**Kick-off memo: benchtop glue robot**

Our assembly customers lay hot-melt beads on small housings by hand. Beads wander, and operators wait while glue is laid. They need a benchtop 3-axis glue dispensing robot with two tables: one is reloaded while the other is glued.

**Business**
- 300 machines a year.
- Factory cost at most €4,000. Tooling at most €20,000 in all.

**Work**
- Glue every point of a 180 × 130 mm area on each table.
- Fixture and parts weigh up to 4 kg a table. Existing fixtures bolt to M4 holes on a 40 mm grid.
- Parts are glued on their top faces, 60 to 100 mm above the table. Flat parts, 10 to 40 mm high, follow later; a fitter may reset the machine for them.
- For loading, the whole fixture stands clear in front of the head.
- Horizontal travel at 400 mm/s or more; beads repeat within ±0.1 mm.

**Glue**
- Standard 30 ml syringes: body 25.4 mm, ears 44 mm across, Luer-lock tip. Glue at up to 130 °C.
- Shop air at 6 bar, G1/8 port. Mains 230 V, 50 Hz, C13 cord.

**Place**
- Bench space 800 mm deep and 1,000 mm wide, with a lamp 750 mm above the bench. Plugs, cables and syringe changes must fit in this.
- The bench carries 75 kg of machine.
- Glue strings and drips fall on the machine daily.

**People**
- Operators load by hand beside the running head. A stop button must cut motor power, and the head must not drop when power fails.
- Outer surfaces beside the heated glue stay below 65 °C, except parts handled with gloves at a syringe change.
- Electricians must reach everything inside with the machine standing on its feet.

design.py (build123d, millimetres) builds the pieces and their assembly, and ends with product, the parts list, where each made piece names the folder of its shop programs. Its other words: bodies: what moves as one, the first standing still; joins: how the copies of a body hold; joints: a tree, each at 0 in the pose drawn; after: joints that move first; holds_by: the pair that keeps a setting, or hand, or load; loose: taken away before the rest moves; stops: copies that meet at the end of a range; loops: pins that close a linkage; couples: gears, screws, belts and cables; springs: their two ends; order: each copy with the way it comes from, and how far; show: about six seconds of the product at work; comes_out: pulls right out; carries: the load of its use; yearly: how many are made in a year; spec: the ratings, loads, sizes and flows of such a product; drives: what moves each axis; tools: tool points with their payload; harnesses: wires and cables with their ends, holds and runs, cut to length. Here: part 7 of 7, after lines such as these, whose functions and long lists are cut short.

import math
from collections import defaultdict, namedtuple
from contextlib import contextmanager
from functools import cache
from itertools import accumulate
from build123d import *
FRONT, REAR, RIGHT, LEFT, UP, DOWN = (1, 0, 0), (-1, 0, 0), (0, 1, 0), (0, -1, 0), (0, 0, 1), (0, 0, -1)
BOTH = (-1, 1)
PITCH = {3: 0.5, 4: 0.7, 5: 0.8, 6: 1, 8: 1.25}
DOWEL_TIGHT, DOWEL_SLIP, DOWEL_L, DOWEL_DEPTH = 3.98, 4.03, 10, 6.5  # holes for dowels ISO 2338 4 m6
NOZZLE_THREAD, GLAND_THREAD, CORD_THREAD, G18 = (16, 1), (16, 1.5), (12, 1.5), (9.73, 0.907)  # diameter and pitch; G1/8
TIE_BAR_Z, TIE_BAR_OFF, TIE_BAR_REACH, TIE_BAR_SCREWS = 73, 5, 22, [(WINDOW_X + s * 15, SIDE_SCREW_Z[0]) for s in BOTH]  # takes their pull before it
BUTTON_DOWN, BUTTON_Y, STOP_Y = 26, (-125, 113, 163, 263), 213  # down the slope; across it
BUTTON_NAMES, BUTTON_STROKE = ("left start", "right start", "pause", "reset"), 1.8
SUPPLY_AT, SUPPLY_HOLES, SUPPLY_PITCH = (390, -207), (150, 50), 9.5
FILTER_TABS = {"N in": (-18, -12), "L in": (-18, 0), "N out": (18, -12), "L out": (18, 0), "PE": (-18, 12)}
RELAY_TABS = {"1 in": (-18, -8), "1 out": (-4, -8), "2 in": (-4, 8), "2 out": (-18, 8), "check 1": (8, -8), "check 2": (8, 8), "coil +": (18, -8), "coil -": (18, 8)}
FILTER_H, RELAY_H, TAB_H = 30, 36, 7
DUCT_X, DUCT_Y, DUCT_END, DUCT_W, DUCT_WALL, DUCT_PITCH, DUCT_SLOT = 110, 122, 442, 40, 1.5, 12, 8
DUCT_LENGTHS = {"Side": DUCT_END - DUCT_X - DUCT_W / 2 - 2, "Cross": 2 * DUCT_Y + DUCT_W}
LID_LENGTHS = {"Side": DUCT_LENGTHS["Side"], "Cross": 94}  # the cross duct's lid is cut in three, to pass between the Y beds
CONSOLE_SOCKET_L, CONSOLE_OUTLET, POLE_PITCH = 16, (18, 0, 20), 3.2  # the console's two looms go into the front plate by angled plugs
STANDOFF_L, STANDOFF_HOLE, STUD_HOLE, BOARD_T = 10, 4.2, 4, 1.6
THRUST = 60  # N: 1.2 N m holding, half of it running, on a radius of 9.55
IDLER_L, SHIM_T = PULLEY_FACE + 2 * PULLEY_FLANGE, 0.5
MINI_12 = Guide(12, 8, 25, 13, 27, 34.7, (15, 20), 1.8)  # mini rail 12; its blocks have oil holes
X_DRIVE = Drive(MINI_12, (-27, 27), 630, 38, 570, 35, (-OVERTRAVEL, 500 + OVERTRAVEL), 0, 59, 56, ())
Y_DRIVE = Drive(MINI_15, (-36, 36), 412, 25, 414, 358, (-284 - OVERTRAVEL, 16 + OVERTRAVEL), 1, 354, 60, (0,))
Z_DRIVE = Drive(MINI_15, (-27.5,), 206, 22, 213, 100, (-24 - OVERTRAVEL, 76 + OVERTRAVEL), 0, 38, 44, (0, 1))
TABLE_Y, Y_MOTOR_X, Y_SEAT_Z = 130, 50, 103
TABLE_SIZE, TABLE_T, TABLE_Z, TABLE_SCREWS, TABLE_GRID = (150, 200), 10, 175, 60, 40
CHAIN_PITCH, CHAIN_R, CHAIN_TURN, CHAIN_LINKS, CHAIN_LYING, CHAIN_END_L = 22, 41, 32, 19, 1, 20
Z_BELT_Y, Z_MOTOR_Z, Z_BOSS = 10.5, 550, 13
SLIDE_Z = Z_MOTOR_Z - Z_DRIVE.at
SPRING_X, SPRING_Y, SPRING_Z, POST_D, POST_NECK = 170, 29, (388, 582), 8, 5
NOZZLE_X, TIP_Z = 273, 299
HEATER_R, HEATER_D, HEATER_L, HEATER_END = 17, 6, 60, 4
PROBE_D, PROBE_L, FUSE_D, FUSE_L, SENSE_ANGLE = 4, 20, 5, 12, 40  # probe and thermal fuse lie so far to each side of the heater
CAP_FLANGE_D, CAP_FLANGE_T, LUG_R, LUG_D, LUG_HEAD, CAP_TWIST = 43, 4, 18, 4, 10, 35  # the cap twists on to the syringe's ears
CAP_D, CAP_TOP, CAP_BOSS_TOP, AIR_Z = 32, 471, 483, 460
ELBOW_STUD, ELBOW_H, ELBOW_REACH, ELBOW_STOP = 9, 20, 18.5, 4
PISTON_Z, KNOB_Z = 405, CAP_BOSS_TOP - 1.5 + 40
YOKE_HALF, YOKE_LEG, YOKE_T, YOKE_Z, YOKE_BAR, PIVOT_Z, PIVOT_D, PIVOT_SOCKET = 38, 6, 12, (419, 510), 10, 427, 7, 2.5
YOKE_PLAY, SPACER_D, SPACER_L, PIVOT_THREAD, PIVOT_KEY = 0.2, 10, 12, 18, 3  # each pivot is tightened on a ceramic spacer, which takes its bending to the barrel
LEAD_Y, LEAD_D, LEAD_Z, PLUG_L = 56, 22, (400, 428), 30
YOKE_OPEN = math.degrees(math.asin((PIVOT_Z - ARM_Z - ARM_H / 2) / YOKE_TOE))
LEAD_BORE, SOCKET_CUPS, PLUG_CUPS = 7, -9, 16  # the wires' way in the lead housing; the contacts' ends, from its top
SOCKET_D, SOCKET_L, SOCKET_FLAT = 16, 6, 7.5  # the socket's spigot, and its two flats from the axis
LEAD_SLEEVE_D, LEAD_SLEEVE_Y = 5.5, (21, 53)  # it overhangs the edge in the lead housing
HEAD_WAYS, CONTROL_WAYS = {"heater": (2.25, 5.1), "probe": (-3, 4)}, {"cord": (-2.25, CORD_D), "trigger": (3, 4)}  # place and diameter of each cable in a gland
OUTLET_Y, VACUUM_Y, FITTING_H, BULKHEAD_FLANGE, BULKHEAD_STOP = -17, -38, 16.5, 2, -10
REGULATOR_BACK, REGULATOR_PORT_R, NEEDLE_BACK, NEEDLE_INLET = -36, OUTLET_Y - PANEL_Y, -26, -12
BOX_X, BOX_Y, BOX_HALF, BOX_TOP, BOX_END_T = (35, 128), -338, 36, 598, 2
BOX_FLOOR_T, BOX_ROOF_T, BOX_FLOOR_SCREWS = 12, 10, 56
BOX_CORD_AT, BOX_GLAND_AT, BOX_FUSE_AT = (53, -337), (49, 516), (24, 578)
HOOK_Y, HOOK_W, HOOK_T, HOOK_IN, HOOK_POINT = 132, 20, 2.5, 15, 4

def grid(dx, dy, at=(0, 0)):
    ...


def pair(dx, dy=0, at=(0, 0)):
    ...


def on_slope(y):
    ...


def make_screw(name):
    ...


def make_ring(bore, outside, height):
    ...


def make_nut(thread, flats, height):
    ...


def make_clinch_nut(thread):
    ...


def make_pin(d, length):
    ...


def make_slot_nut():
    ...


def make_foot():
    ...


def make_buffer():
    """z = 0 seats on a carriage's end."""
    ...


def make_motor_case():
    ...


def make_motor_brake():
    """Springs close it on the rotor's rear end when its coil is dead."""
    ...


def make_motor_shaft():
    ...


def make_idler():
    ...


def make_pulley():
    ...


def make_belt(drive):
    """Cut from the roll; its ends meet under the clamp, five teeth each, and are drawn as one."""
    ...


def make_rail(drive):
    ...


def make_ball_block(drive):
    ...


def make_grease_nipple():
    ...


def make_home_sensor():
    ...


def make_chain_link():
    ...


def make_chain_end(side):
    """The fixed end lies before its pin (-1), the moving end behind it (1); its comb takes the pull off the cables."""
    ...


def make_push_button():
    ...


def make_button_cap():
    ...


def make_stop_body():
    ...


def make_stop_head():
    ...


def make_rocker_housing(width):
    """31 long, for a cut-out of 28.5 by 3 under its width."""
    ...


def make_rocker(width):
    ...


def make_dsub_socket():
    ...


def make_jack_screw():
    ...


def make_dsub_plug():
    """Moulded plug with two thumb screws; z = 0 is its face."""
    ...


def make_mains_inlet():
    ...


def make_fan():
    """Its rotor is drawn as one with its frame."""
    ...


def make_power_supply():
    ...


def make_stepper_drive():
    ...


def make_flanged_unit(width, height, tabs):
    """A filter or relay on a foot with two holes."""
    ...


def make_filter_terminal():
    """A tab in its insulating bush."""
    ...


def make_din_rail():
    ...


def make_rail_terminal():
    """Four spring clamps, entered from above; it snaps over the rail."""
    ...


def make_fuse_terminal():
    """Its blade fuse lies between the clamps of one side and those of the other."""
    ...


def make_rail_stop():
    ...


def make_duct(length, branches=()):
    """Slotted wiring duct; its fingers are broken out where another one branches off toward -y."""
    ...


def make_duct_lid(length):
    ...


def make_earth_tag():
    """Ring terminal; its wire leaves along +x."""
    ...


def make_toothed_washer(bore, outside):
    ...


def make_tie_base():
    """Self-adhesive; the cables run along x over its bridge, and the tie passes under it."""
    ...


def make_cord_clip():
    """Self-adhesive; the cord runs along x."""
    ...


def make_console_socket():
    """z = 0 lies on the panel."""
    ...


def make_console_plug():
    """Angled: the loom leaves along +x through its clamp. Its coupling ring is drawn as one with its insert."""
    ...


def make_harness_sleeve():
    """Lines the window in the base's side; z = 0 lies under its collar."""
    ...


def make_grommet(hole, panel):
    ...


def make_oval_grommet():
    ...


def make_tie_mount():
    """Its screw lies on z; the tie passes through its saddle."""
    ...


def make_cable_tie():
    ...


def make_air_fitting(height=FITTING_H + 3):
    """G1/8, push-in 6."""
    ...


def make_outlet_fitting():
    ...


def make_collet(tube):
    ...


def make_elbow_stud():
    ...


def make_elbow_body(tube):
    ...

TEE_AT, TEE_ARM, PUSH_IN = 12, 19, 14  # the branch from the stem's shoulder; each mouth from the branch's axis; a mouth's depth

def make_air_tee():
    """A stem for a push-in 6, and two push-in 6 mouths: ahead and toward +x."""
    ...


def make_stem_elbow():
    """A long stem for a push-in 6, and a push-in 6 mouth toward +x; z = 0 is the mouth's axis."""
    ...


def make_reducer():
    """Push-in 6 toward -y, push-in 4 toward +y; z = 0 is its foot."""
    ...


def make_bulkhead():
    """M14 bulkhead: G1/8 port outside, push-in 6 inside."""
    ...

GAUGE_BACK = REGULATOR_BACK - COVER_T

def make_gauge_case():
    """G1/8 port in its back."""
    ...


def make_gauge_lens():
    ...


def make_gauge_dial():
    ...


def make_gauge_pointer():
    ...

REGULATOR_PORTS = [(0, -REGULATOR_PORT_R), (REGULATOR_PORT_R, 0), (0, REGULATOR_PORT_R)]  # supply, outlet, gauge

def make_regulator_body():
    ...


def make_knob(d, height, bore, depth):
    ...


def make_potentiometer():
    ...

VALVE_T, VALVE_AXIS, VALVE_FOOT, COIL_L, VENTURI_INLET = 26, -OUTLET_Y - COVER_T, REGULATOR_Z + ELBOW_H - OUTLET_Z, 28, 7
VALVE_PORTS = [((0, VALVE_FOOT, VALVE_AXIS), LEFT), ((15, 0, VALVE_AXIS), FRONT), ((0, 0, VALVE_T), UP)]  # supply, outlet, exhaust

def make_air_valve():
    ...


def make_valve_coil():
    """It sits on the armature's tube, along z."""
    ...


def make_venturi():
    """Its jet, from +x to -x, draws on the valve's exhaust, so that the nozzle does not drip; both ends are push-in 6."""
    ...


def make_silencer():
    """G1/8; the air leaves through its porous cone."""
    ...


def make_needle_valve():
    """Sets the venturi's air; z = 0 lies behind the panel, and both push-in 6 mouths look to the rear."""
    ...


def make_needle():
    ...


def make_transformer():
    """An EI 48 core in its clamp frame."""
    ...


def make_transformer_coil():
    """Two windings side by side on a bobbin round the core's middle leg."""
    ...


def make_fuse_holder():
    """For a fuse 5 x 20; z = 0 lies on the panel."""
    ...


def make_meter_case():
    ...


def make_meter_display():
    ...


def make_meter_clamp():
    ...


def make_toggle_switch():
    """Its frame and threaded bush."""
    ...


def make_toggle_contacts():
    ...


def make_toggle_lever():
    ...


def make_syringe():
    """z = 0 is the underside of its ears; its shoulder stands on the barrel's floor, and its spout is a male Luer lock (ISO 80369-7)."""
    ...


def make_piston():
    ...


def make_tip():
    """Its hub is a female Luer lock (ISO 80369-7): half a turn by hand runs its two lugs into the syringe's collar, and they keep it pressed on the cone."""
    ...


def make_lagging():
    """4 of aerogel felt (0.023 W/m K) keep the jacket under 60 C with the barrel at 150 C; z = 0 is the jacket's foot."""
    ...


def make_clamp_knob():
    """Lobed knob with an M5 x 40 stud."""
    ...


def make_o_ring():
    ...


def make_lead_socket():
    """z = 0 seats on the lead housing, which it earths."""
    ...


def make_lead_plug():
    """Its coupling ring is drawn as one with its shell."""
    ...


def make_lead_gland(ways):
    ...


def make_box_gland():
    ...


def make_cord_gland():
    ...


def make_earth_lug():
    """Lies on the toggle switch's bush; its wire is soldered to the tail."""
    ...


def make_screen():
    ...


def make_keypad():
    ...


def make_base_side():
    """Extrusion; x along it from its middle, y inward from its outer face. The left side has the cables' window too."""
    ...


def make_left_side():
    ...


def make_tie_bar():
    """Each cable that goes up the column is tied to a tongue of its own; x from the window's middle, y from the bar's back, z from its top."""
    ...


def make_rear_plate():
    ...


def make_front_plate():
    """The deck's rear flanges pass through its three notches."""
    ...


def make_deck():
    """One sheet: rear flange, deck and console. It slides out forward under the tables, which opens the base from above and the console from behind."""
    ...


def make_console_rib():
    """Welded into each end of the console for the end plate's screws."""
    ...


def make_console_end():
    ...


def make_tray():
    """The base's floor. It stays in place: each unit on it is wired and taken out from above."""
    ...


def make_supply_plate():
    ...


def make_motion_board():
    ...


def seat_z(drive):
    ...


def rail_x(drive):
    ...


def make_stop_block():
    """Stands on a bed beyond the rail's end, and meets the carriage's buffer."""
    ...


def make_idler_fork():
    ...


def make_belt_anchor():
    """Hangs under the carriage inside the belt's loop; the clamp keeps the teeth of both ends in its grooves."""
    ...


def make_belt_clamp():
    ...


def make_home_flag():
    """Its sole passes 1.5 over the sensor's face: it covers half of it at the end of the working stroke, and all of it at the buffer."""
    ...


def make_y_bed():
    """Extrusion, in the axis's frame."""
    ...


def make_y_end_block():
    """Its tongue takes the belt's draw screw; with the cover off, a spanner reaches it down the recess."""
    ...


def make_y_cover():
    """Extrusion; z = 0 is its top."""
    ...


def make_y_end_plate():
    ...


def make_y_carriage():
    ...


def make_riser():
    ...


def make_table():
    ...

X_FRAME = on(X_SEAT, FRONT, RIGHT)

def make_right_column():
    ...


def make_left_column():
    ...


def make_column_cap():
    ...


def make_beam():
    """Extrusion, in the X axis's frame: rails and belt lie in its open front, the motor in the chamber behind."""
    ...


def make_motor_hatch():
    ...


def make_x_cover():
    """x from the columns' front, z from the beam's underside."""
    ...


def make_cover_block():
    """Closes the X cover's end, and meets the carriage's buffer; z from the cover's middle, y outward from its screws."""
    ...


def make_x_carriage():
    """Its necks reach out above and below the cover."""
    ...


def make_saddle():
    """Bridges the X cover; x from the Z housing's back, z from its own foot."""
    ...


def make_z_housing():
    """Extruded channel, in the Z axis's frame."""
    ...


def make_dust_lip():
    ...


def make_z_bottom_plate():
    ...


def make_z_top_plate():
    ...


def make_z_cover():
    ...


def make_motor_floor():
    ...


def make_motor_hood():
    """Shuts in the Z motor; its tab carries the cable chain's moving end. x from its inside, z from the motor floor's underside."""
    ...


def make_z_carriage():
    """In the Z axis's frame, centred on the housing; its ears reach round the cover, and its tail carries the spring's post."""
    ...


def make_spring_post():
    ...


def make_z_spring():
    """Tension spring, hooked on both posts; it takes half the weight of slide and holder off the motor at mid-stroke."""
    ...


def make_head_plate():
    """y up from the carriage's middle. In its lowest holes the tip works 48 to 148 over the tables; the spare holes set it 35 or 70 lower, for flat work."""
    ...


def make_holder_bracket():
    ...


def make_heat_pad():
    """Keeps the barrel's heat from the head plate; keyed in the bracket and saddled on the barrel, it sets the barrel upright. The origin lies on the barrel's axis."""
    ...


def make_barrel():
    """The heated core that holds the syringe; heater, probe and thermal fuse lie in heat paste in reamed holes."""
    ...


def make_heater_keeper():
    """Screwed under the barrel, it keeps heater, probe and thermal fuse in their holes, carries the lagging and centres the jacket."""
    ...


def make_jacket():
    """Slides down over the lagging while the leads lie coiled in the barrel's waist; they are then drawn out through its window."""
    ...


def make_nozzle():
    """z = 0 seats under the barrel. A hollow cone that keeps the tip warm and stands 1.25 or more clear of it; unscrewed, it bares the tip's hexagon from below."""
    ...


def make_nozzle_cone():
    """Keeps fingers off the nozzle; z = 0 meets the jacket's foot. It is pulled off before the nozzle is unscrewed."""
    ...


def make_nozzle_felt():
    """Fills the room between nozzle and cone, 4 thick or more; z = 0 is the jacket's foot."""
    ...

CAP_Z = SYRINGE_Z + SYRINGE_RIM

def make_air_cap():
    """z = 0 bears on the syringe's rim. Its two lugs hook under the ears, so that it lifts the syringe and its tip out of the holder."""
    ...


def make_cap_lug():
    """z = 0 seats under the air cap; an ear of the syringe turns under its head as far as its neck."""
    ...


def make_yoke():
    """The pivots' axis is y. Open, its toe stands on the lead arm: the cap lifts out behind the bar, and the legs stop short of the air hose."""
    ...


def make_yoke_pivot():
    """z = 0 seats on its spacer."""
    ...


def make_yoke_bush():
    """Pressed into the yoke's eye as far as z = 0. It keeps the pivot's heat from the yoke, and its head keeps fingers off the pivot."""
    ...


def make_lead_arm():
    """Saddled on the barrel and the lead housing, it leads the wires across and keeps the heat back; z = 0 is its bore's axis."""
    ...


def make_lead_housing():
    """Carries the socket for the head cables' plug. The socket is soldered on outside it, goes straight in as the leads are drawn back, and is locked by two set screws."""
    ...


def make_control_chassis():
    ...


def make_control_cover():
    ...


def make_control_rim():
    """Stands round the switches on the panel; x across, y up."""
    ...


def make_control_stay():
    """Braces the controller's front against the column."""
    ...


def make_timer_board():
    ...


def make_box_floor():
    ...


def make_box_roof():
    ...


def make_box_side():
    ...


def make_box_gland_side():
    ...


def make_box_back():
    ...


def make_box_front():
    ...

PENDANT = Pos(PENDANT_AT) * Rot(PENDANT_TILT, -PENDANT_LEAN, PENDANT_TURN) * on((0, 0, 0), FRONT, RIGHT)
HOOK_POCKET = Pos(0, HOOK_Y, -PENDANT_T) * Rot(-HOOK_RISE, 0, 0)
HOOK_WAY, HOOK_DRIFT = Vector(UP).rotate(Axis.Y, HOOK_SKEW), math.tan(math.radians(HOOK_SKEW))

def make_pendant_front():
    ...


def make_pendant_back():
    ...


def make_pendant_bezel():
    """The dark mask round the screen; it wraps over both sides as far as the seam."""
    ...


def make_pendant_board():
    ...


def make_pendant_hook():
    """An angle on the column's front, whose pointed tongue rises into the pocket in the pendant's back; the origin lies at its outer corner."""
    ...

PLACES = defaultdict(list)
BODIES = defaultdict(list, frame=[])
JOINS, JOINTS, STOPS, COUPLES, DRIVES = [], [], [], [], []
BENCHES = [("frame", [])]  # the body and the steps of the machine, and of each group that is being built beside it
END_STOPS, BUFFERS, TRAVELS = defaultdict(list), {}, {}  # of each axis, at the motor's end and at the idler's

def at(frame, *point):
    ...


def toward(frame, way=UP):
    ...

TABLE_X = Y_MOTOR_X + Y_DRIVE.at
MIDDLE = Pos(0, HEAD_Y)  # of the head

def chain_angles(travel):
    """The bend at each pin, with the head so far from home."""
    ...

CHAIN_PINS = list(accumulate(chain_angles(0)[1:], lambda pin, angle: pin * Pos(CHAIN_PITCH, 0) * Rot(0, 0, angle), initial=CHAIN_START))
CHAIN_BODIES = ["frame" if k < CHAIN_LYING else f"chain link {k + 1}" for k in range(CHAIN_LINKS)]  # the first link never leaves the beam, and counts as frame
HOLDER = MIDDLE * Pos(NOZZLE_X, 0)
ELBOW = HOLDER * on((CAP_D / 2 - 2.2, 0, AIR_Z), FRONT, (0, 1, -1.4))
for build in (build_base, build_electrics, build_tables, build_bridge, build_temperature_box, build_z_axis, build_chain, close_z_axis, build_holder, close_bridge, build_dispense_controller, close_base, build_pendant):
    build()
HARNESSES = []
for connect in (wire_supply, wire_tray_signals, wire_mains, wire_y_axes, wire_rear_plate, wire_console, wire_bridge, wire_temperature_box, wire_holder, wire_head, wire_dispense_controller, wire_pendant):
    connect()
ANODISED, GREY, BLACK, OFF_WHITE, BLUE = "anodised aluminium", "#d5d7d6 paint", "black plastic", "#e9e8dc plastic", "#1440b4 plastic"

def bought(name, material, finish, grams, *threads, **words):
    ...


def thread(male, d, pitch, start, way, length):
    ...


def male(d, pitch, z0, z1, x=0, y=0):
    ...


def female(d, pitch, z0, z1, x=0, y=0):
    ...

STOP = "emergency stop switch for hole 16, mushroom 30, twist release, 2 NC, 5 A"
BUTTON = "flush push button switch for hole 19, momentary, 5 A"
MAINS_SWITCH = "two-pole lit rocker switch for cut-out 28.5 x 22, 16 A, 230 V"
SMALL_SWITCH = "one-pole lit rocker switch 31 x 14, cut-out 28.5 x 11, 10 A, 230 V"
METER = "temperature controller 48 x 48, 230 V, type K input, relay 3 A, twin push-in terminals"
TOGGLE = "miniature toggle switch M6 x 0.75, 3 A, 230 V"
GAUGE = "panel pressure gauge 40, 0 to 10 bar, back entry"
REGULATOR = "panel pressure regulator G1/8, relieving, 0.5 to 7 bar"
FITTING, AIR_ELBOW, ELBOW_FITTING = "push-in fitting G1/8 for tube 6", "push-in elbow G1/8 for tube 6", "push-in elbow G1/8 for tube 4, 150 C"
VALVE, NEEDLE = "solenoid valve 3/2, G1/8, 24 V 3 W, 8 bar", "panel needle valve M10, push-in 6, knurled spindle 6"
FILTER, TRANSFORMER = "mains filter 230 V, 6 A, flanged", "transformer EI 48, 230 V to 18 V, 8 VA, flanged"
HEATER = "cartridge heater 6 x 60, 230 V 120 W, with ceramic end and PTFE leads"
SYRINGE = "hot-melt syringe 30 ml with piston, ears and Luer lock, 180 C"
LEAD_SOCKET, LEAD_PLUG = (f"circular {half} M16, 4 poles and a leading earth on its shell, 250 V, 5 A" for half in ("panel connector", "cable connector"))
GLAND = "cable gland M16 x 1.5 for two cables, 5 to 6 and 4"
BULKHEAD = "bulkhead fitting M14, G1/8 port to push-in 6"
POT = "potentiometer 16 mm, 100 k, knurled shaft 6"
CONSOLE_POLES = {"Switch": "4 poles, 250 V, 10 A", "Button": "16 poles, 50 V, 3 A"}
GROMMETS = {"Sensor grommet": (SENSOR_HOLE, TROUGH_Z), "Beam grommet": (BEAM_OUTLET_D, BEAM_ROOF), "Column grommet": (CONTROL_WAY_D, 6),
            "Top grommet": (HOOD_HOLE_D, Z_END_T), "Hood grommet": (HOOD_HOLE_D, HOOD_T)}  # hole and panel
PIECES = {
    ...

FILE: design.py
    "Fan": bought("axial fan 60 x 60 x 25, 24 V 2 W, 38 m3/h, with leads of 0.4 m", "PBT", BLACK, 64),
    "Power supply": bought("enclosed power supply 24 V 350 W, 14.6 A, 215 x 115 x 30", "aluminium", "aluminium", 760, *[female(4, PITCH[4], 0, 5, *p) for p in grid(*SUPPLY_HOLES)]),
    "Stepper drive": bought("stepper drive 20 to 50 V, 4.2 A, common-anode inputs, pluggable terminals, 118 x 75.5 x 34", "aluminium", "black paint", 250),
    "Mains filter": bought(FILTER, "steel", "zinc steel", 108),
    "Filter terminal": bought(FILTER, "PA6", BLACK, 0.5),
    "DIN rail": bought("DIN rail 35 x 7.5, 96 long", "steel", "zinc steel", 34),
    "Rail terminal": bought("rail terminal block 2.5 mm2, 24 A, four spring clamps", "PA6", "grey plastic", 10),
    "Earth terminal": bought("earth rail terminal block 2.5 mm2, four spring clamps", "PA6", "#7fb43a plastic", 13),
    "Fuse terminal": bought("rail fuse terminal 2.5 mm2, with mini blade fuse 2 A, 32 V", "PA6", "grey plastic", 11),
    "Drive fuse terminal": bought("rail fuse terminal 2.5 mm2, with mini blade fuse 10 A, 32 V", "PA6", "grey plastic", 11),
    "Rail stop": bought("snap-on end stop for DIN rail 35", "PA6", "grey plastic", 5),
    "Stop relay": bought("power relay with force-guided contacts, coil 24 V, 2 NO 25 A and 1 NC, flanged", "PBT", BLACK, 90),
    **{f"{kind} connector": bought(f"round panel connector M22, {poles}", "PA6", BLACK, 12, male(22, 1, 0, -CONSOLE_SOCKET_L), male(18, 1, 2, 8)) for kind, poles in CONSOLE_POLES.items()},
    **{f"{kind} loom plug": bought(f"angled round cable connector with coupling ring and cable clamp, {poles}", "PA6", BLACK, 9, female(18, 1, 2.5, 8)) for kind, poles in CONSOLE_POLES.items()},
    "Connector nut": bought("panel nut M22 x 1", "PA6", BLACK, 1, female(22, 1, 0, 4)),
    "D-sub socket": bought("D-sub socket, 9 pins, solder cups", "steel", "zinc steel", 7),
    "Jack screw": bought("D-sub jack screw M3 x 6", "brass", "zinc steel", 1, male(3, PITCH[3], 0, -6), female(3, PITCH[3], 6, 1.5)),
    "D-sub plug": bought("moulded D-sub plug, 9 pins, with thumb screws", "PVC", BLUE, 24, *[male(3, PITCH[3], 0, -3.5, x) for x, _ in pair(25)]),
    "Push button": bought(BUTTON, "stainless steel", "stainless steel", 21, male(19, 1, 0, -16)),
    "Push button cap": bought(BUTTON, "stainless steel", "stainless steel", 4),
    "Push button nut": bought(BUTTON, "brass", "zinc steel", 4, female(19, 1, 0, 3)),
    "Stop button body": bought(STOP, "PA6", "#f0c81e plastic", 11, male(16, 1, 0, -10)),
    "Stop button head": bought(STOP, "PA6", "#e0182d plastic", 6),
    "Stop button nut": bought(STOP, "PA6", BLACK, 1, female(16, 1, 0, 4)),
    "Mains switch": bought(MAINS_SWITCH, "PA6", BLACK, 12),
    "Mains rocker": bought(MAINS_SWITCH, "PC", "#d8281e plastic", 3),
    "Controller switch": bought(SMALL_SWITCH, "PA6", BLACK, 6),
    "Mode rocker": bought(SMALL_SWITCH, "PC", "#14b48c plastic", 1.5),
    "Power rocker": bought(SMALL_SWITCH, "PC", "#d8281e plastic", 1.5),
    "Temperature controller": bought(METER, "PC", "#c4c8c6 plastic", 112),
    "Temperature display": bought(METER, "PC", "#2a1a12 plastic", 1),
    "Controller clip": bought("panel clip for temperature controller 48 x 48", "PC", "white plastic", 5),
    "Heater switch": bought(TOGGLE, "brass", "chrome", 2.5, male(6, 0.75, 0, 9)),
    "Heater switch lever": bought(TOGGLE, "brass", "chrome", 0.7),
    "Heater switch contacts": bought(TOGGLE, "bakelite", BLUE, 1.3),
    "Heater switch nut": bought(TOGGLE, "brass", "chrome", 0.4, female(6, 0.75, 0, 1.6)),
    "Heater": bought(HEATER, "stainless steel", "stainless steel", 10),
    "Heater end": bought(HEATER, "ceramic steatite", "white paint", 0.25),
    "Temperature probe": bought("thermocouple type K, sleeve 4 x 20", "stainless steel", "stainless steel", 2),
    "Thermal fuse": bought("thermal fuse 177 C, 2 A, ceramic body 5 x 12, with PTFE leads", "ceramic steatite", "white paint", 0.6),
    "Tip": bought("hot-melt dispensing tip 0.6, brass, shank 4, Luer-lock hub", "brass", "brass", 4.7),
    "Lead socket": bought(LEAD_SOCKET, "brass", "chrome", 12, male(SOCKET_D, 1, 2, 9)),
    "Lead socket insert": bought(LEAD_SOCKET, "PBT", BLACK, 4),
    "Lead plug": bought(LEAD_PLUG, "brass", "chrome", 28, female(16, 1, 3, 9), female(*GLAND_THREAD, PLUG_L, PLUG_L - 7)),
    "Lead plug insert": bought(LEAD_PLUG, "PBT", BLACK, 2),
    **{name: bought(f"slim {GLAND}, with saddle clamp", "brass", "chrome", 18, male(*GLAND_THREAD, 0, -6)) for name in ("Lead gland", "Controller gland")},
    "Controller gland nut": bought("gland lock nut M16 x 1.5", "brass", "chrome", 3, female(*GLAND_THREAD, 0, 3)),
    "Cord gland": bought("cable gland M12 x 1.5 for cables of 3 to 6.5", "PA6", BLACK, 3, male(*CORD_THREAD, 0, -8)),
    "Box gland": bought(GLAND, "PA6", BLACK, 6, male(*GLAND_THREAD, 0, -7)),
    "Box gland nut": bought(GLAND, "PA6", BLACK, 0.5, female(*GLAND_THREAD, 0, 4)),
    "Earth lug": bought("toothed solder lug washer 6.2", "brass", "zinc steel", 0.5),
    "Syringe": bought(SYRINGE, "PA6-GF30", "white plastic", 16),
    "Syringe piston": bought(SYRINGE, "PA6-GF30", "white plastic", 2),
    "Elbow stud": bought(ELBOW_FITTING, "brass", "brass", 13, male(*G18, 0, -6)),
    "Elbow body": bought(ELBOW_FITTING, "PPSU", BLACK, 4.5),
    "Elbow collar": bought(ELBOW_FITTING, "PPSU", BLUE, 0.5),
    "Clamp knob": bought("star knob 20 with stud M5 x 40", "bakelite", BLACK, 12, male(5, PITCH[5], 0, -40)),
    "Transformer": bought(TRANSFORMER, "steel", "zinc steel", 215),
    "Transformer coil": bought(TRANSFORMER, "PBT", "#d9b23a plastic", 65),
    **{name: bought(f"panel fuse holder M12 with fuse 5 x 20, {amps} A slow", "PA6", BLACK, 6, male(12, 1, 0, -10)) for name, amps in (("Controller fuse", 0.1), ("Heater fuse", 1))},
    "Fuse holder nut": bought("panel nut M12 x 1", "PA6", BLACK, 0.3, female(12, 1, 0, 3)),
    "Air elbow stud": bought(AIR_ELBOW, "brass", "brass", 13, male(*G18, 0, -6)),
    "Air elbow body": bought(AIR_ELBOW, "PBT", BLACK, 4.5),
    "Air elbow collar": bought(AIR_ELBOW, "acetal", BLUE, 0.5),
    "Stem elbow": bought("push-in elbow with long stem, for tube 6", "PBT", BLACK, 6),
    "Hose reducer": bought("push-in reducing union for tubes 6 and 4, with screw lug", "PBT", BLACK, 4.5),
    "Needle valve": bought(NEEDLE, "aluminium", "aluminium", 27, male(10, 1, 0, 8)),
    "Needle valve spindle": bought(NEEDLE, "stainless steel", "stainless steel", 6),
    "Needle valve nut": bought(NEEDLE, "brass", "brass", 1.7, female(10, 1, 0, 3)),
    "Regulator": bought(REGULATOR, "aluminium", BLACK, 150, male(30, 1.5, 0, 14), *[female(*G18, REGULATOR_BACK, REGULATOR_BACK + 9, *p) for p in REGULATOR_PORTS]),
    "Regulator nut": bought(REGULATOR, "acetal", BLACK, 3, female(30, 1.5, 0, 6)),
    "Regulator knob": bought(REGULATOR, "acetal", BLACK, 12),
    "Air fitting": bought(FITTING, "brass", "brass", 13.5, male(*G18, 0, -6)),
    "Outlet fitting": bought(FITTING, "brass", "brass", 13.5, male(*G18, 0, -6)),
    "Outlet collar": bought(FITTING, "acetal", BLUE, 0.5),
    "Gauge": bought(GAUGE, "steel", "chrome", 70, male(40, 1, 0, -24), female(*G18, GAUGE_BACK, GAUGE_BACK + 9)),
    "Gauge lens": bought(GAUGE, "PC", "clear", 1),
    "Gauge dial": bought(GAUGE, "aluminium", "white paint", 2),
    "Gauge pointer": bought(GAUGE, "aluminium", "black paint", 0.1),
    "Gauge nut": bought(GAUGE, "acetal", BLACK, 3, female(40, 1, 0, 5)),
    "Bulkhead": bought(BULKHEAD, "brass", "brass", 26, male(14, 1, 0, BULKHEAD_STOP - PUSH_IN), female(*G18, BULKHEAD_FLANGE, BULKHEAD_FLANGE - 9)),
    "Bulkhead nut": bought(BULKHEAD, "brass", "chrome", 3, female(14, 1, 0, 4)),
    "Air tee": bought("push-in run tee with stem, for tube 6", "PBT", BLACK, 6),
    "Air valve": bought(VALVE, "aluminium", "aluminium", 75, *[thread(False, *G18, p, way, -6.5) for p, way in VALVE_PORTS], thread(True, 9, 0.75, (0, 15 + COIL_L, VALVE_AXIS), RIGHT, 5)),
    "Valve coil": bought(VALVE, "PBT", BLACK, 44),
    "Coil nut": bought(VALVE, "PBT", BLACK, 0.7, female(9, 0.75, 0, 5)),
    "Venturi": bought("vacuum ejector G1/8, supply and exhaust push-in 6", "brass", "chrome", 30, male(*G18, 0, -6)),
    "Silencer": bought("sintered bronze silencer G1/8", "brass", "brass", 9, male(*G18, 0, -6)),
    "Time potentiometer": bought(POT, "steel", "zinc steel", 7, male(7, 0.75, 0, 5)),
    "Potentiometer shaft": bought(POT, "aluminium", "aluminium", 1.5),
    "Potentiometer nut": bought(POT, "steel", "zinc steel", 0.7, female(7, 0.75, 0, 2)),
    **{name: bought("control knob 17 x 17 for knurled shaft 6", "ABS", BLACK, 3) for name in ("Time knob", "Vacuum knob")},
    "Keypad": bought("membrane keypad 4 x 9, self-adhesive", "PET", "#e2ece8 plastic", 8),
    "Screen": bought("TFT display module 2.8 inch, 320 x 240, 3.3 V", "glass", "#ccd4d2 plastic", 36),
}
PIECES["Air cap"]["threads"] = [thread(False, *G18, (CAP_D / 2 - 2.2, 0, AIR_Z - CAP_Z), REAR, 9), *[female(3, PITCH[3], 0, CAP_FLANGE_T, 0, s * LUG_R) for s in BOTH]]
PIECES["Box floor"]["threads"] = [female(*CORD_THREAD, 0, BOX_FLOOR_T, BOX_CORD_AT[0] - BOX_X[0], BOX_CORD_AT[1] - BOX_Y)]
PIECES["Z housing"]["threads"] = [female(4, PITCH[4], 0, Z_BOSS, Z_MOTOR_Z - SPRING_Z[1], SPRING_Y - Z_BELT_Y)]
PIECES["Z carriage"]["threads"] = [female(4, PITCH[4], 0, 10, SLIDE_Z - SPRING_Z[0], SPRING_Y)]


def traverse(start, end, others, seconds):
    count = 4 * abs(end - start)
    for k in range(1, count + 1):
        travel = 2 * CHAIN_PITCH * (start + (end - start) * k / count)
        links = {body: angle - drawn for body, angle, drawn in zip(CHAIN_BODIES, chain_angles(travel), chain_angles(0)) if body != "frame"}
        yield {"move": {"X axis": travel, **{axis: a + (b - a) * k / count for axis, (a, b) in others.items()}, **links}, "seconds": seconds / count, "steady": True}


def bead(table, start, end):
    """The nozzle comes down, lays a rectangle of glue on work that stands 48 high in its fixture, and lifts."""
    return [{"move": {"Z axis": -75}, "seconds": 0.35}, *traverse(start, end, {}, 0.4), {"move": {table: -180}, "seconds": 0.4},
            *traverse(end, start, {}, 0.4), {"move": {table: -90}, "seconds": 0.4}, {"move": {"Z axis": -40}, "seconds": 0.2}]


def copies(name, piece):
    return [place * piece for place in PLACES[name]]


if __name__ == "__main__":
    assembly = Compound(children=[
        *copies("Rear plate", make_rear_plate()),  # Rear plate
        *copies("Y bed", make_y_bed()),  # Y bed
        *copies("Dowel", make_pin(4, DOWEL_L)),  # Dowel
        *copies("Y rail", make_rail(Y_DRIVE)),  # Y rail
        *copies("Ball block 15", make_ball_block(Y_DRIVE)),  # Ball block 15
        *copies("Grease nipple", make_grease_nipple()),  # Grease nipple
        *copies("Buffer", make_buffer()),  # Buffer
        *copies("Stop block", make_stop_block()),  # Stop block
        *copies("Motor case", make_motor_case()),  # Motor case
        *copies("Motor shaft", make_motor_shaft()),  # Motor shaft
        *copies("Brake motor case", make_motor_case()),  # Brake motor case
        *copies("Brake motor shaft", make_motor_shaft()),  # Brake motor shaft
        *copies("Motor brake", make_motor_brake()),  # Motor brake
        *copies("Pulley", make_pulley()),  # Pulley
        *copies("Home sensor", make_home_sensor()),  # Home sensor
        *copies("Idler fork", make_idler_fork()),  # Idler fork
        *copies("Idler", make_idler()),  # Idler
        *copies("Idler spacer", make_ring(5.1, 7, IDLER_L - 10)),  # Idler spacer
        *copies("Bearing outer ring", make_ring(7.3, 11, 5)),  # Bearing outer ring
        *copies("Bearing inner ring", make_ring(5, 6.9, 5)),  # Bearing inner ring
        *copies("Shim", make_ring(5, 7, SHIM_T)),  # Shim
        *copies("Idler pin", make_pin(5, 26)),  # Idler pin
        *copies("Belt anchor", make_belt_anchor()),  # Belt anchor
        *copies("Belt clamp", make_belt_clamp()),  # Belt clamp
        *copies("Y belt", make_belt(Y_DRIVE)),  # Y belt
        *copies("Left base side", make_left_side()),  # Left base side

        *copies("Slot nut", make_slot_nut()),  # Slot nut
        *copies("Foot", make_foot()),  # Foot
        *copies("Right base side", make_base_side()),  # Right base side
        *copies("Front plate", make_front_plate()),  # Front plate
        *copies("Mains inlet", make_mains_inlet()),  # Mains inlet
        *copies("Fan", make_fan()),  # Fan
        *copies("D-sub socket", make_dsub_socket()),  # D-sub socket
        *copies("Jack screw", make_jack_screw()),  # Jack screw
        *copies("Deck", make_deck()),  # Deck
        *copies("Clinch nut M4", make_clinch_nut(4)),  # Clinch nut M4
        *copies("Console rib", make_console_rib()),  # Console rib
        *copies("Push button", make_push_button()),  # Push button
        *copies("Push button cap", make_button_cap()),  # Push button cap
        *copies("Push button nut", make_nut(19, 22, 3)),  # Push button nut
        *copies("Stop button body", make_stop_body()),  # Stop button body
        *copies("Stop button head", make_stop_head()),  # Stop button head
        *copies("Stop button nut", make_nut(16, 19, 4)),  # Stop button nut
        *copies("Mains switch", make_rocker_housing(25)),  # Mains switch
        *copies("Mains rocker", make_rocker(25)),  # Mains rocker
        *copies("Console end", make_console_end()),  # Console end
        *copies("Tray", make_tray()),  # Tray
        *copies("Earth stud", make_pin(4, 12)),  # Earth stud
        *copies("Toothed washer", make_toothed_washer(4.3, 8)),  # Toothed washer
        *copies("Small toothed washer", make_toothed_washer(3.2, 6)),  # Small toothed washer
        *copies("Earth tag", make_earth_tag()),  # Earth tag
        *copies("Nut M4", make_nut(4, 7, 3.2)),  # Nut M4
        *copies("Standoff", make_ring(3, STANDOFF_HOLE, STANDOFF_L)),  # Standoff
        *copies("Motion board", make_motion_board()),  # Motion board
        *copies("Power supply", make_power_supply()),  # Power supply
        *copies("Stepper drive", make_stepper_drive()),  # Stepper drive
        *copies("Mains filter", make_flanged_unit(45, FILTER_H, [FILTER_TABS["PE"]])),  # Mains filter
        *copies("Filter terminal", make_filter_terminal()),  # Filter terminal
        *copies("DIN rail", make_din_rail()),  # DIN rail
        *copies("Rail terminal", make_rail_terminal()),  # Rail terminal
        *copies("Earth terminal", make_rail_terminal()),  # Earth terminal
        *copies("Fuse terminal", make_fuse_terminal()),  # Fuse terminal
        *copies("Drive fuse terminal", make_fuse_terminal()),  # Drive fuse terminal
        *copies("Rail stop", make_rail_stop()),  # Rail stop
        *copies("Side duct", make_duct(DUCT_LENGTHS["Side"])),  # Side duct
        *copies("Side duct lid", make_duct_lid(LID_LENGTHS["Side"])),  # Side duct lid
        *copies("Cross duct", make_duct(DUCT_LENGTHS["Cross"], (-DUCT_Y, DUCT_Y))),  # Cross duct
        *copies("Cross duct lid", make_duct_lid(LID_LENGTHS["Cross"])),  # Cross duct lid
        *copies("Tie base", make_tie_base()),  # Tie base
        *copies("Tie bar", make_tie_bar()),  # Tie bar
        *copies("Tie bar spacer", make_ring(4.3, 8, TIE_BAR_OFF)),  # Tie bar spacer
        *copies("Cord clip", make_cord_clip()),  # Cord clip
        *copies("Harness sleeve", make_harness_sleeve()),  # Harness sleeve
        *copies("Cord gland", make_cord_gland()),  # Cord gland
        *copies("Sensor grommet", make_grommet(*GROMMETS["Sensor grommet"])),  # Sensor grommet
        *copies("Switch connector", make_console_socket()),  # Switch connector
        *copies("Button connector", make_console_socket()),  # Button connector
        *copies("Connector nut", make_nut(22, 26, 4)),  # Connector nut
        *copies("Switch loom plug", make_console_plug()),  # Switch loom plug
        *copies("Button loom plug", make_console_plug()),  # Button loom plug
        *copies("Supply plate", make_supply_plate()),  # Supply plate
        *copies("Beam grommet", make_grommet(*GROMMETS["Beam grommet"])),  # Beam grommet
        *copies("Beam inlet grommet", make_oval_grommet()),  # Beam inlet grommet
        *copies("Column grommet", make_grommet(*GROMMETS["Column grommet"])),  # Column grommet
        *copies("Controller gland", make_lead_gland(CONTROL_WAYS)),  # Controller gland
        *copies("Controller gland nut", make_nut(16, 19, 3)),  # Controller gland nut
        *copies("Top grommet", make_grommet(*GROMMETS["Top grommet"])),  # Top grommet
        *copies("Hood grommet", make_grommet(*GROMMETS["Hood grommet"])),  # Hood grommet
        *copies("Stop relay", make_flanged_unit(34, RELAY_H, RELAY_TABS.values())),  # Stop relay
        *copies("Y carriage", make_y_carriage()),  # Y carriage
        *copies("Home flag", make_home_flag()),  # Home flag
        *copies("Riser", make_riser()),  # Riser
        *copies("Y end block", make_y_end_block()),  # Y end block
        *copies("Y cover", make_y_cover()),  # Y cover
        *copies("Y end plate", make_y_end_plate()),  # Y end plate
        *copies("Table", make_table()),  # Table
        *copies("Beam", make_beam()),  # Beam
        *copies("X rail", make_rail(X_DRIVE)),  # X rail
        *copies("Ball block 12", make_ball_block(X_DRIVE)),  # Ball block 12
        *copies("X belt", make_belt(X_DRIVE)),  # X belt
        *copies("X carriage", make_x_carriage()),  # X carriage
        *copies("Motor hatch", make_motor_hatch()),  # Motor hatch
        *copies("Hose reducer", make_reducer()),  # Hose reducer
        *copies("Left column", make_left_column()),  # Left column
        *copies("Right column", make_right_column()),  # Right column
        *copies("Column cap", make_column_cap()),  # Column cap
        *copies("X cover block", make_cover_block()),  # X cover block
        *copies("X cover", make_x_cover()),  # X cover
        *copies("Box floor", make_box_floor()),  # Box floor
        *copies("Box front", make_box_front()),  # Box front
        *copies("Temperature controller", make_meter_case()),  # Temperature controller
        *copies("Temperature display", make_meter_display()),  # Temperature display
        *copies("Controller clip", make_meter_clamp()),  # Controller clip
        *copies("Heater switch", make_toggle_switch()),  # Heater switch
        *copies("Heater switch lever", make_toggle_lever()),  # Heater switch lever
        *copies("Heater switch contacts", make_toggle_contacts()),  # Heater switch contacts
        *copies("Heater switch nut", make_nut(6, 8, 1.6)),  # Heater switch nut
        *copies("Earth lug", make_earth_lug()),  # Earth lug
        *copies("Heater fuse", make_fuse_holder()),  # Heater fuse
        *copies("Fuse holder nut", make_nut(12, 15, 3)),  # Fuse holder nut
        *copies("Box roof", make_box_roof()),  # Box roof
        *copies("Box back", make_box_back()),  # Box back
        *copies("Box side", make_box_side()),  # Box side
        *copies("Box gland side", make_box_gland_side()),  # Box gland side
        *copies("Box gland", make_box_gland()),  # Box gland
        *copies("Box gland nut", make_nut(16, 19, 4)),  # Box gland nut
        *copies("Saddle", make_saddle()),  # Saddle
        *copies("Motor floor", make_motor_floor()),  # Motor floor
        *copies("Z housing", make_z_housing()),  # Z housing
        *copies("Dust lip", make_dust_lip()),  # Dust lip
        *copies("Z rail", make_rail(Z_DRIVE)),  # Z rail
        *copies("Z belt", make_belt(Z_DRIVE)),  # Z belt
        *copies("Spring post", make_spring_post()),  # Spring post
        *copies("Z carriage", make_z_carriage()),  # Z carriage
        *copies("Z spring", make_z_spring()),  # Z spring
        *copies("Z bottom plate", make_z_bottom_plate()),  # Z bottom plate
        *copies("Z top plate", make_z_top_plate()),  # Z top plate
        *copies("Motor hood", make_motor_hood()),  # Motor hood
        *copies("Z cover", make_z_cover()),  # Z cover
        *copies("Tie mount", make_tie_mount()),  # Tie mount
        *copies("Cable tie", make_cable_tie()),  # Cable tie
        *copies("Head plate", make_head_plate()),  # Head plate
        *copies("Chain link", make_chain_link()),  # Chain link
        *copies("Chain fixed end", make_chain_end(-1)),  # Chain fixed end
        *copies("Chain moving end", make_chain_end(1)),  # Chain moving end
        *copies("Barrel", make_barrel()),  # Barrel
        *copies("Heater", make_pin(HEATER_D - 0.04, HEATER_L - HEATER_END)),  # Heater
        *copies("Heater end", make_pin(HEATER_D - 0.1, HEATER_END)),  # Heater end
        *copies("Temperature probe", make_pin(PROBE_D - 0.02, PROBE_L)),  # Temperature probe
        *copies("Thermal fuse", make_pin(FUSE_D - 0.04, FUSE_L)),  # Thermal fuse
        *copies("Heater keeper", make_heater_keeper()),  # Heater keeper
        *copies("Lagging", make_lagging()),  # Lagging
        *copies("Nozzle", make_nozzle()),  # Nozzle
        *copies("Nozzle felt", make_nozzle_felt()),  # Nozzle felt
        *copies("Nozzle cone", make_nozzle_cone()),  # Nozzle cone
        *copies("Tip", make_tip()),  # Tip
        *copies("Jacket", make_jacket()),  # Jacket
        *copies("Heat pad", make_heat_pad()),  # Heat pad
        *copies("Holder bracket", make_holder_bracket()),  # Holder bracket
        *copies("Syringe", make_syringe()),  # Syringe
        *copies("Syringe piston", make_piston()),  # Syringe piston
        *copies("Air cap", make_air_cap()),  # Air cap
        *copies("Cap seal", make_o_ring()),  # Cap seal
        *copies("Cap lug", make_cap_lug()),  # Cap lug
        *copies("Elbow body", make_elbow_body(4)),  # Elbow body
        *copies("Elbow stud", make_elbow_stud()),  # Elbow stud
        *copies("Elbow collar", make_collet(4)),  # Elbow collar
        *copies("Yoke spacer", make_ring(5.3, SPACER_D, SPACER_L)),  # Yoke spacer
        *copies("Yoke", make_yoke()),  # Yoke
        *copies("Yoke pivot", make_yoke_pivot()),  # Yoke pivot
        *copies("Yoke bush", make_yoke_bush()),  # Yoke bush
        *copies("Clamp knob", make_clamp_knob()),  # Clamp knob
        *copies("Lead arm", make_lead_arm()),  # Lead arm
        *copies("Lead sleeve", make_ring(LEAD_SLEEVE_D - 0.5, LEAD_SLEEVE_D, LEAD_SLEEVE_Y[1] - LEAD_SLEEVE_Y[0])),  # Lead sleeve
        *copies("Lead housing", make_lead_housing()),  # Lead housing
        *copies("Lead socket", make_lead_socket()),  # Lead socket
        *copies("Lead socket insert", make_pin(12, -2 * SOCKET_CUPS)),  # Lead socket insert
        *copies("Lead plug", make_lead_plug()),  # Lead plug
        *copies("Lead plug insert", make_pin(12, PLUG_CUPS + SOCKET_CUPS)),  # Lead plug insert
        *copies("Lead gland", make_lead_gland(HEAD_WAYS)),  # Lead gland
        *copies("Controller spacer", make_ring(5.3, 10, 5)),  # Controller spacer
        *copies("Controller chassis", make_control_chassis()),  # Controller chassis
        *copies("Clinch nut M3", make_clinch_nut(3)),  # Clinch nut M3
        *copies("Controller stay", make_control_stay()),  # Controller stay
        *copies("Controller rim", make_control_rim()),  # Controller rim
        *copies("Timer board", make_timer_board()),  # Timer board
        *copies("Transformer", make_transformer()),  # Transformer
        *copies("Transformer coil", make_transformer_coil()),  # Transformer coil
        *copies("Controller fuse", make_fuse_holder()),  # Controller fuse
        *copies("Regulator", make_regulator_body()),  # Regulator
        *copies("Regulator knob", make_knob(27, 30, 10, 10)),  # Regulator knob
        *copies("Air fitting", make_air_fitting()),  # Air fitting
        *copies("Regulator nut", make_ring(30, 36, 6)),  # Regulator nut
        *copies("Gauge", make_gauge_case()),  # Gauge
        *copies("Gauge dial", make_gauge_dial()),  # Gauge dial
        *copies("Gauge lens", make_gauge_lens()),  # Gauge lens
        *copies("Gauge pointer", make_gauge_pointer()),  # Gauge pointer
        *copies("Gauge nut", make_ring(40, 46, 5)),  # Gauge nut
        *copies("Bulkhead", make_bulkhead()),  # Bulkhead
        *copies("Bulkhead nut", make_nut(14, 17, 4)),  # Bulkhead nut
        *copies("Outlet fitting", make_outlet_fitting()),  # Outlet fitting
        *copies("Outlet collar", make_collet(6)),  # Outlet collar
        *copies("Air tee", make_air_tee()),  # Air tee
        *copies("Air elbow body", make_elbow_body(6)),  # Air elbow body
        *copies("Air elbow stud", make_elbow_stud()),  # Air elbow stud
        *copies("Air elbow collar", make_collet(6)),  # Air elbow collar
        *copies("Stem elbow", make_stem_elbow()),  # Stem elbow
        *copies("Needle valve", make_needle_valve()),  # Needle valve
        *copies("Needle valve spindle", make_needle()),  # Needle valve spindle
        *copies("Needle valve nut", make_nut(10, 13, 3)),  # Needle valve nut
        *copies("Vacuum knob", make_knob(17, 17, 6, 11.5)),  # Vacuum knob
        *copies("Air valve", make_air_valve()),  # Air valve
        *copies("Valve coil", make_valve_coil()),  # Valve coil
        *copies("Coil nut", make_nut(9, 14, 5)),  # Coil nut
        *copies("Venturi", make_venturi()),  # Venturi
        *copies("Silencer", make_silencer()),  # Silencer
        *copies("Time potentiometer", make_potentiometer()),  # Time potentiometer
        *copies("Potentiometer shaft", make_pin(6, 20)),  # Potentiometer shaft
        *copies("Potentiometer nut", make_nut(7, 10, 2)),  # Potentiometer nut
        *copies("Time knob", make_knob(17, 17, 6, 11.5)),  # Time knob
        *copies("Controller switch", make_rocker_housing(14)),  # Controller switch
        *copies("Mode rocker", make_rocker(14)),  # Mode rocker
        *copies("Power rocker", make_rocker(14)),  # Power rocker
        *copies("Controller cover", make_control_cover()),  # Controller cover
        *copies("Pendant hook", make_pendant_hook()),  # Pendant hook
        *copies("Pendant front", make_pendant_front()),  # Pendant front
        *copies("Pendant bezel", make_pendant_bezel()),  # Pendant bezel
        *copies("Keypad", make_keypad()),  # Keypad
        *copies("Pendant board", make_pendant_board()),  # Pendant board
        *copies("Screen", make_screen()),  # Screen
        *copies("Pendant back", make_pendant_back()),  # Pendant back
        *copies("Nut M3", make_nut(3, 5.5, 2.4)),  # Nut M3
        *copies("D-sub plug", make_dsub_plug()),  # D-sub plug
        *copies("Button screw M3x6", make_screw("ISO7380 M3x6")),  # Button screw M3x6
        *copies("Button screw M3x8", make_screw("ISO7380 M3x8")),  # Button screw M3x8
        *copies("Button screw M3x10", make_screw("ISO7380 M3x10")),  # Button screw M3x10
        *copies("Button screw M3x16", make_screw("ISO7380 M3x16")),  # Button screw M3x16
        *copies("Button screw M4x6", make_screw("ISO7380 M4x6")),  # Button screw M4x6
        *copies("Button screw M4x8", make_screw("ISO7380 M4x8")),  # Button screw M4x8
        *copies("Button screw M4x10", make_screw("ISO7380 M4x10")),  # Button screw M4x10
        *copies("Button screw M4x12", make_screw("ISO7380 M4x12")),  # Button screw M4x12
        *copies("Button screw M4x25", make_screw("ISO7380 M4x25")),  # Button screw M4x25
        *copies("Cap screw M3x8", make_screw("ISO4762 M3x8")),  # Cap screw M3x8
        *copies("Cap screw M3x10", make_screw("ISO4762 M3x10")),  # Cap screw M3x10
        *copies("Cap screw M3x12", make_screw("ISO4762 M3x12")),  # Cap screw M3x12
        *copies("Cap screw M3x16", make_screw("ISO4762 M3x16")),  # Cap screw M3x16
        *copies("Cap screw M3x30", make_screw("ISO4762 M3x30")),  # Cap screw M3x30
        *copies("Cap screw M3x35", make_screw("ISO4762 M3x35")),  # Cap screw M3x35
        *copies("Cap screw M3x45", make_screw("ISO4762 M3x45")),  # Cap screw M3x45
        *copies("Cap screw M4x10", make_screw("ISO4762 M4x10")),  # Cap screw M4x10
        *copies("Cap screw M4x12", make_screw("ISO4762 M4x12")),  # Cap screw M4x12
        *copies("Cap screw M4x16", make_screw("ISO4762 M4x16")),  # Cap screw M4x16
        *copies("Cap screw M4x20", make_screw("ISO4762 M4x20")),  # Cap screw M4x20
        *copies("Cap screw M4x30", make_screw("ISO4762 M4x30")),  # Cap screw M4x30
        *copies("Cap screw M5x16", make_screw("ISO4762 M5x16")),  # Cap screw M5x16
        *copies("Cap screw M5x35", make_screw("ISO4762 M5x35")),  # Cap screw M5x35
        *copies("Cap screw M6x20", make_screw("ISO4762 M6x20")),  # Cap screw M6x20
        *copies("Cap screw M8x30", make_screw("ISO4762 M8x30")),  # Cap screw M8x30
        *copies("Countersunk screw M3x10", make_screw("ISO10642 M3x10")),  # Countersunk screw M3x10
        *copies("Hexagon screw M3x16", make_screw("ISO4017 M3x16")),  # Hexagon screw M3x16
        *copies("Set screw M4x4", make_screw("ISO4026 M4x4")),  # Set screw M4x4
        *copies("Set screw M3x4", make_screw("ISO4026 M3x4")),  # Set screw M3x4
        *copies("Tapping screw 2.9x9.5", make_screw("TAPPING 2.9x9.5")),  # Tapping screw 2.9x9.5
    ])

product = {
    "name": "Benchtop glue dispensing robot with two tables",
    "yearly": 300,
    "pieces": PIECES,
    "bodies": dict(BODIES),
    "joins": JOINS,
    "joints": [
        *JOINTS,
        {"name": "yoke", "type": "hinge", "on": "Z slide", "moves": "yoke", "at": at(HOLDER, 0, 0, PIVOT_Z), "axis": RIGHT, "range": [-15, YOKE_OPEN], "after": {"clamp knob": 2700}, "holds_by": "hand"},  # shut, the clamp screw holds it in the cap's recess; open, its toe stands on the lead arm
        {"name": "clamp knob", "type": "screw", "on": "yoke", "moves": "clamp knob", "at": at(HOLDER, 0, 0, YOKE_Z[1]), "axis": UP, "pitch": PITCH[5], "range": [0, 36 * 360], "comes_out": True},
        {"name": "stop button", "type": "slide", "on": "frame", "moves": "stop button", "at": at(on_slope(STOP_Y), 0, 0, 0), "axis": toward(on_slope(STOP_Y), DOWN), "range": [0, 4],
         "holds_by": ["Stop button head-1", "Stop button body-1"]},  # it latches, and a twist lets it go
        {"name": "pendant", "type": "slide", "on": "frame", "moves": "pendant", "at": at(PENDANT * HOOK_POCKET, 0, -HOOK_T / 2, 0), "axis": toward(PENDANT * HOOK_POCKET, HOOK_WAY), "range": [0, 330], "loose": True},  # it is free once it is off the hook
    ],
    "stops": [
        *STOPS,
        *[{"joint": f"{axis} axis", "at": end, "between": [buffer, stop]} for axis, ends in TRAVELS.items() for end, buffer, stop in zip(ends, BUFFERS[axis], END_STOPS[axis])],
        {"joint": "yoke", "at": YOKE_OPEN, "between": ["Yoke-1", "Lead arm-1"]},
        {"joint": "clamp knob", "at": 0, "between": ["Clamp knob-1", "Air cap-1"]},
        {"joint": "stop button", "at": 4, "between": ["Stop button head-1", "Stop button body-1"]},
    ],
    "loops": [{"between": [CHAIN_BODIES[-1], "X slide"], "at": at(CHAIN_PINS[-1], 0, 0, 0), "axis": FRONT}],
    "couples": COUPLES,
    "springs": [{"copy": "Z spring-1", "from": ["X slide", at(MIDDLE, SPRING_X, SPRING_Y, SPRING_Z[1])], "to": ["Z slide", at(MIDDLE, SPRING_X, SPRING_Y, SPRING_Z[0])]}],
    "drives": DRIVES,
    "carries": [{"on": ["Table-1"], "newtons": 50}, {"on": ["Table-2"], "newtons": 50}],
    "tools": [{"on": "Tip-1", "at": at(HOLDER, 0, 0, TIP_Z), "payload_kg": 2},
              *[{"on": f"Table-{k}", "at": [TABLE_X, s * TABLE_Y, TABLE_Z], "payload_kg": 5} for k, s in enumerate(BOTH, 1)]],
    # Supplies: 230 V 1.5 A from the inlet (fused 5 A), through the filter and the mains switch to the rail terminals; from there to the
    #   power supply (24 V, 14.6 A), the temperature box (0.6 A, fused 1 A) and the dispense controller's transformer (fused 0.1 A; 18 V, 0.44 A, rectified to 24 V, 34 V at most when idle).
    # 0 V is bonded to earth at the rail terminals. The motion board takes its 24 V (0.7 A) through the fuse terminal (2 A).
    # Air at 7 bar enters the dispense controller's rear bulkhead and goes through the regulator and the valve to the syringe; a branch
    #   drives the venturi on the valve's exhaust through the needle valve. The venturi blows out through a second rear bulkhead and its silencer.
    # Motors X, Y1, Y2, Z (2.8 A): stepper drives 1 to 4, fed with 24 V through a fuse terminal (10 A) and the stop relay's two contacts in series; the motion board reads its
    #   third contact before each start. The stop button breaks the relay's coil, the Z brake's coil (5 W, motion board) and the valve's trigger.
    # Home sensors, push buttons, front socket and pendant: motion board. Fan: 24 V. Air valve (3 W): timer board, and only while the motion board's trigger lasts.
    # Heater (120 W): heater switch, temperature controller's relay, head cable, plug, thermal fuse; probe: the controller's input, by the other head cable.
    # The bridge loom rises in the left column, drops the trigger at the dispense controller, and ends in plug pairs: for the X motor and its sensor
    #   behind the beam's hatch, and through the chain for the Z motor, its brake and its sensor in the motor's hood.
    "harnesses": HARNESSES,
    "order": BENCHES[0][1],
    "show": [
        *[{"move": {"left start button": stroke, "right start button": stroke}, "seconds": 0.1} for stroke in (BUTTON_STROKE, 0)],
        *traverse(0, 2, {"Y1 axis": (0, -90)}, 0.7),
        *bead("Y1 axis", 2, 4),
        *traverse(2, 8, {"Y1 axis": (-90, 0), "Y2 axis": (0, -90)}, 0.9),
        *bead("Y2 axis", 8, 10),
        *traverse(8, 0, {"Z axis": (-40, 0), "Y2 axis": (-90, 0)}, 1.1),
    ],
    "spec": {
        "grams": 63000,
        "size": [None, 780, 620],  # over the dispense controller, the pendant and the cable tie
        "volts": 230,
        "watts": 350,
        "hot": {"Heater-1": 150},  # the holder's highest setting; while it heats, the sheath runs some 65 over it
        "mates": [["Motor case-1", "NEMA 23 motor"], ["Y bed-1", "NEMA 23 mount"], ["Beam-1", "NEMA 23 mount"], ["Z housing-1", "NEMA 23 mount"], ["Y rail-1", "mini rail 15"],
                  ["X rail-1", "mini rail 12", at(X_FRAME, rail_x(X_DRIVE) + MINI_12.pitch / 2, X_DRIVE.rails[0], seat_z(X_DRIVE)), RIGHT],
                  ["Ball block 12-1", "mini block 12"], ["Ball block 15-1", "mini block 15"], ["Left base side-1", "slot I8"], ["Box front-1", "cutout 48"], ["Deck-1", "16 hole"],
                  ["Air cap-1", "G1/8 port"], ["Bulkhead-2", "G1/8 port"], ["Outlet collar-1", "push-in 6"]],
        "work": [{"drive": f"{axis} axis", "by": "motor", "out": f"{axis} axis", "travel": travel, "newtons": newtons, "rated": THRUST}
                 for axis, travel, newtons in (("X", 500, 30), ("Y1", 300, 25), ("Y2", 300, 25), ("Z", 100, 55))],  # slide and payload at 3 m/s2, and friction; on Z their weight too, less the spring
        "loads": [{"in": "Syringe-1", "bar": 7}],
        "flows": [{"of": "air", "bar": 7, "in": at(ELBOW, 3, 0, ELBOW_H), "out": at(HOLDER, 0, 0, CAP_Z - 11), "bore": 3},
                  {"of": "hot-melt glue", "bar": 7, "in": at(HOLDER, 0, 0, PISTON_Z - 10), "out": at(HOLDER, 0, 0, TIP_Z + 1), "bore": 0.6}],
    },
}
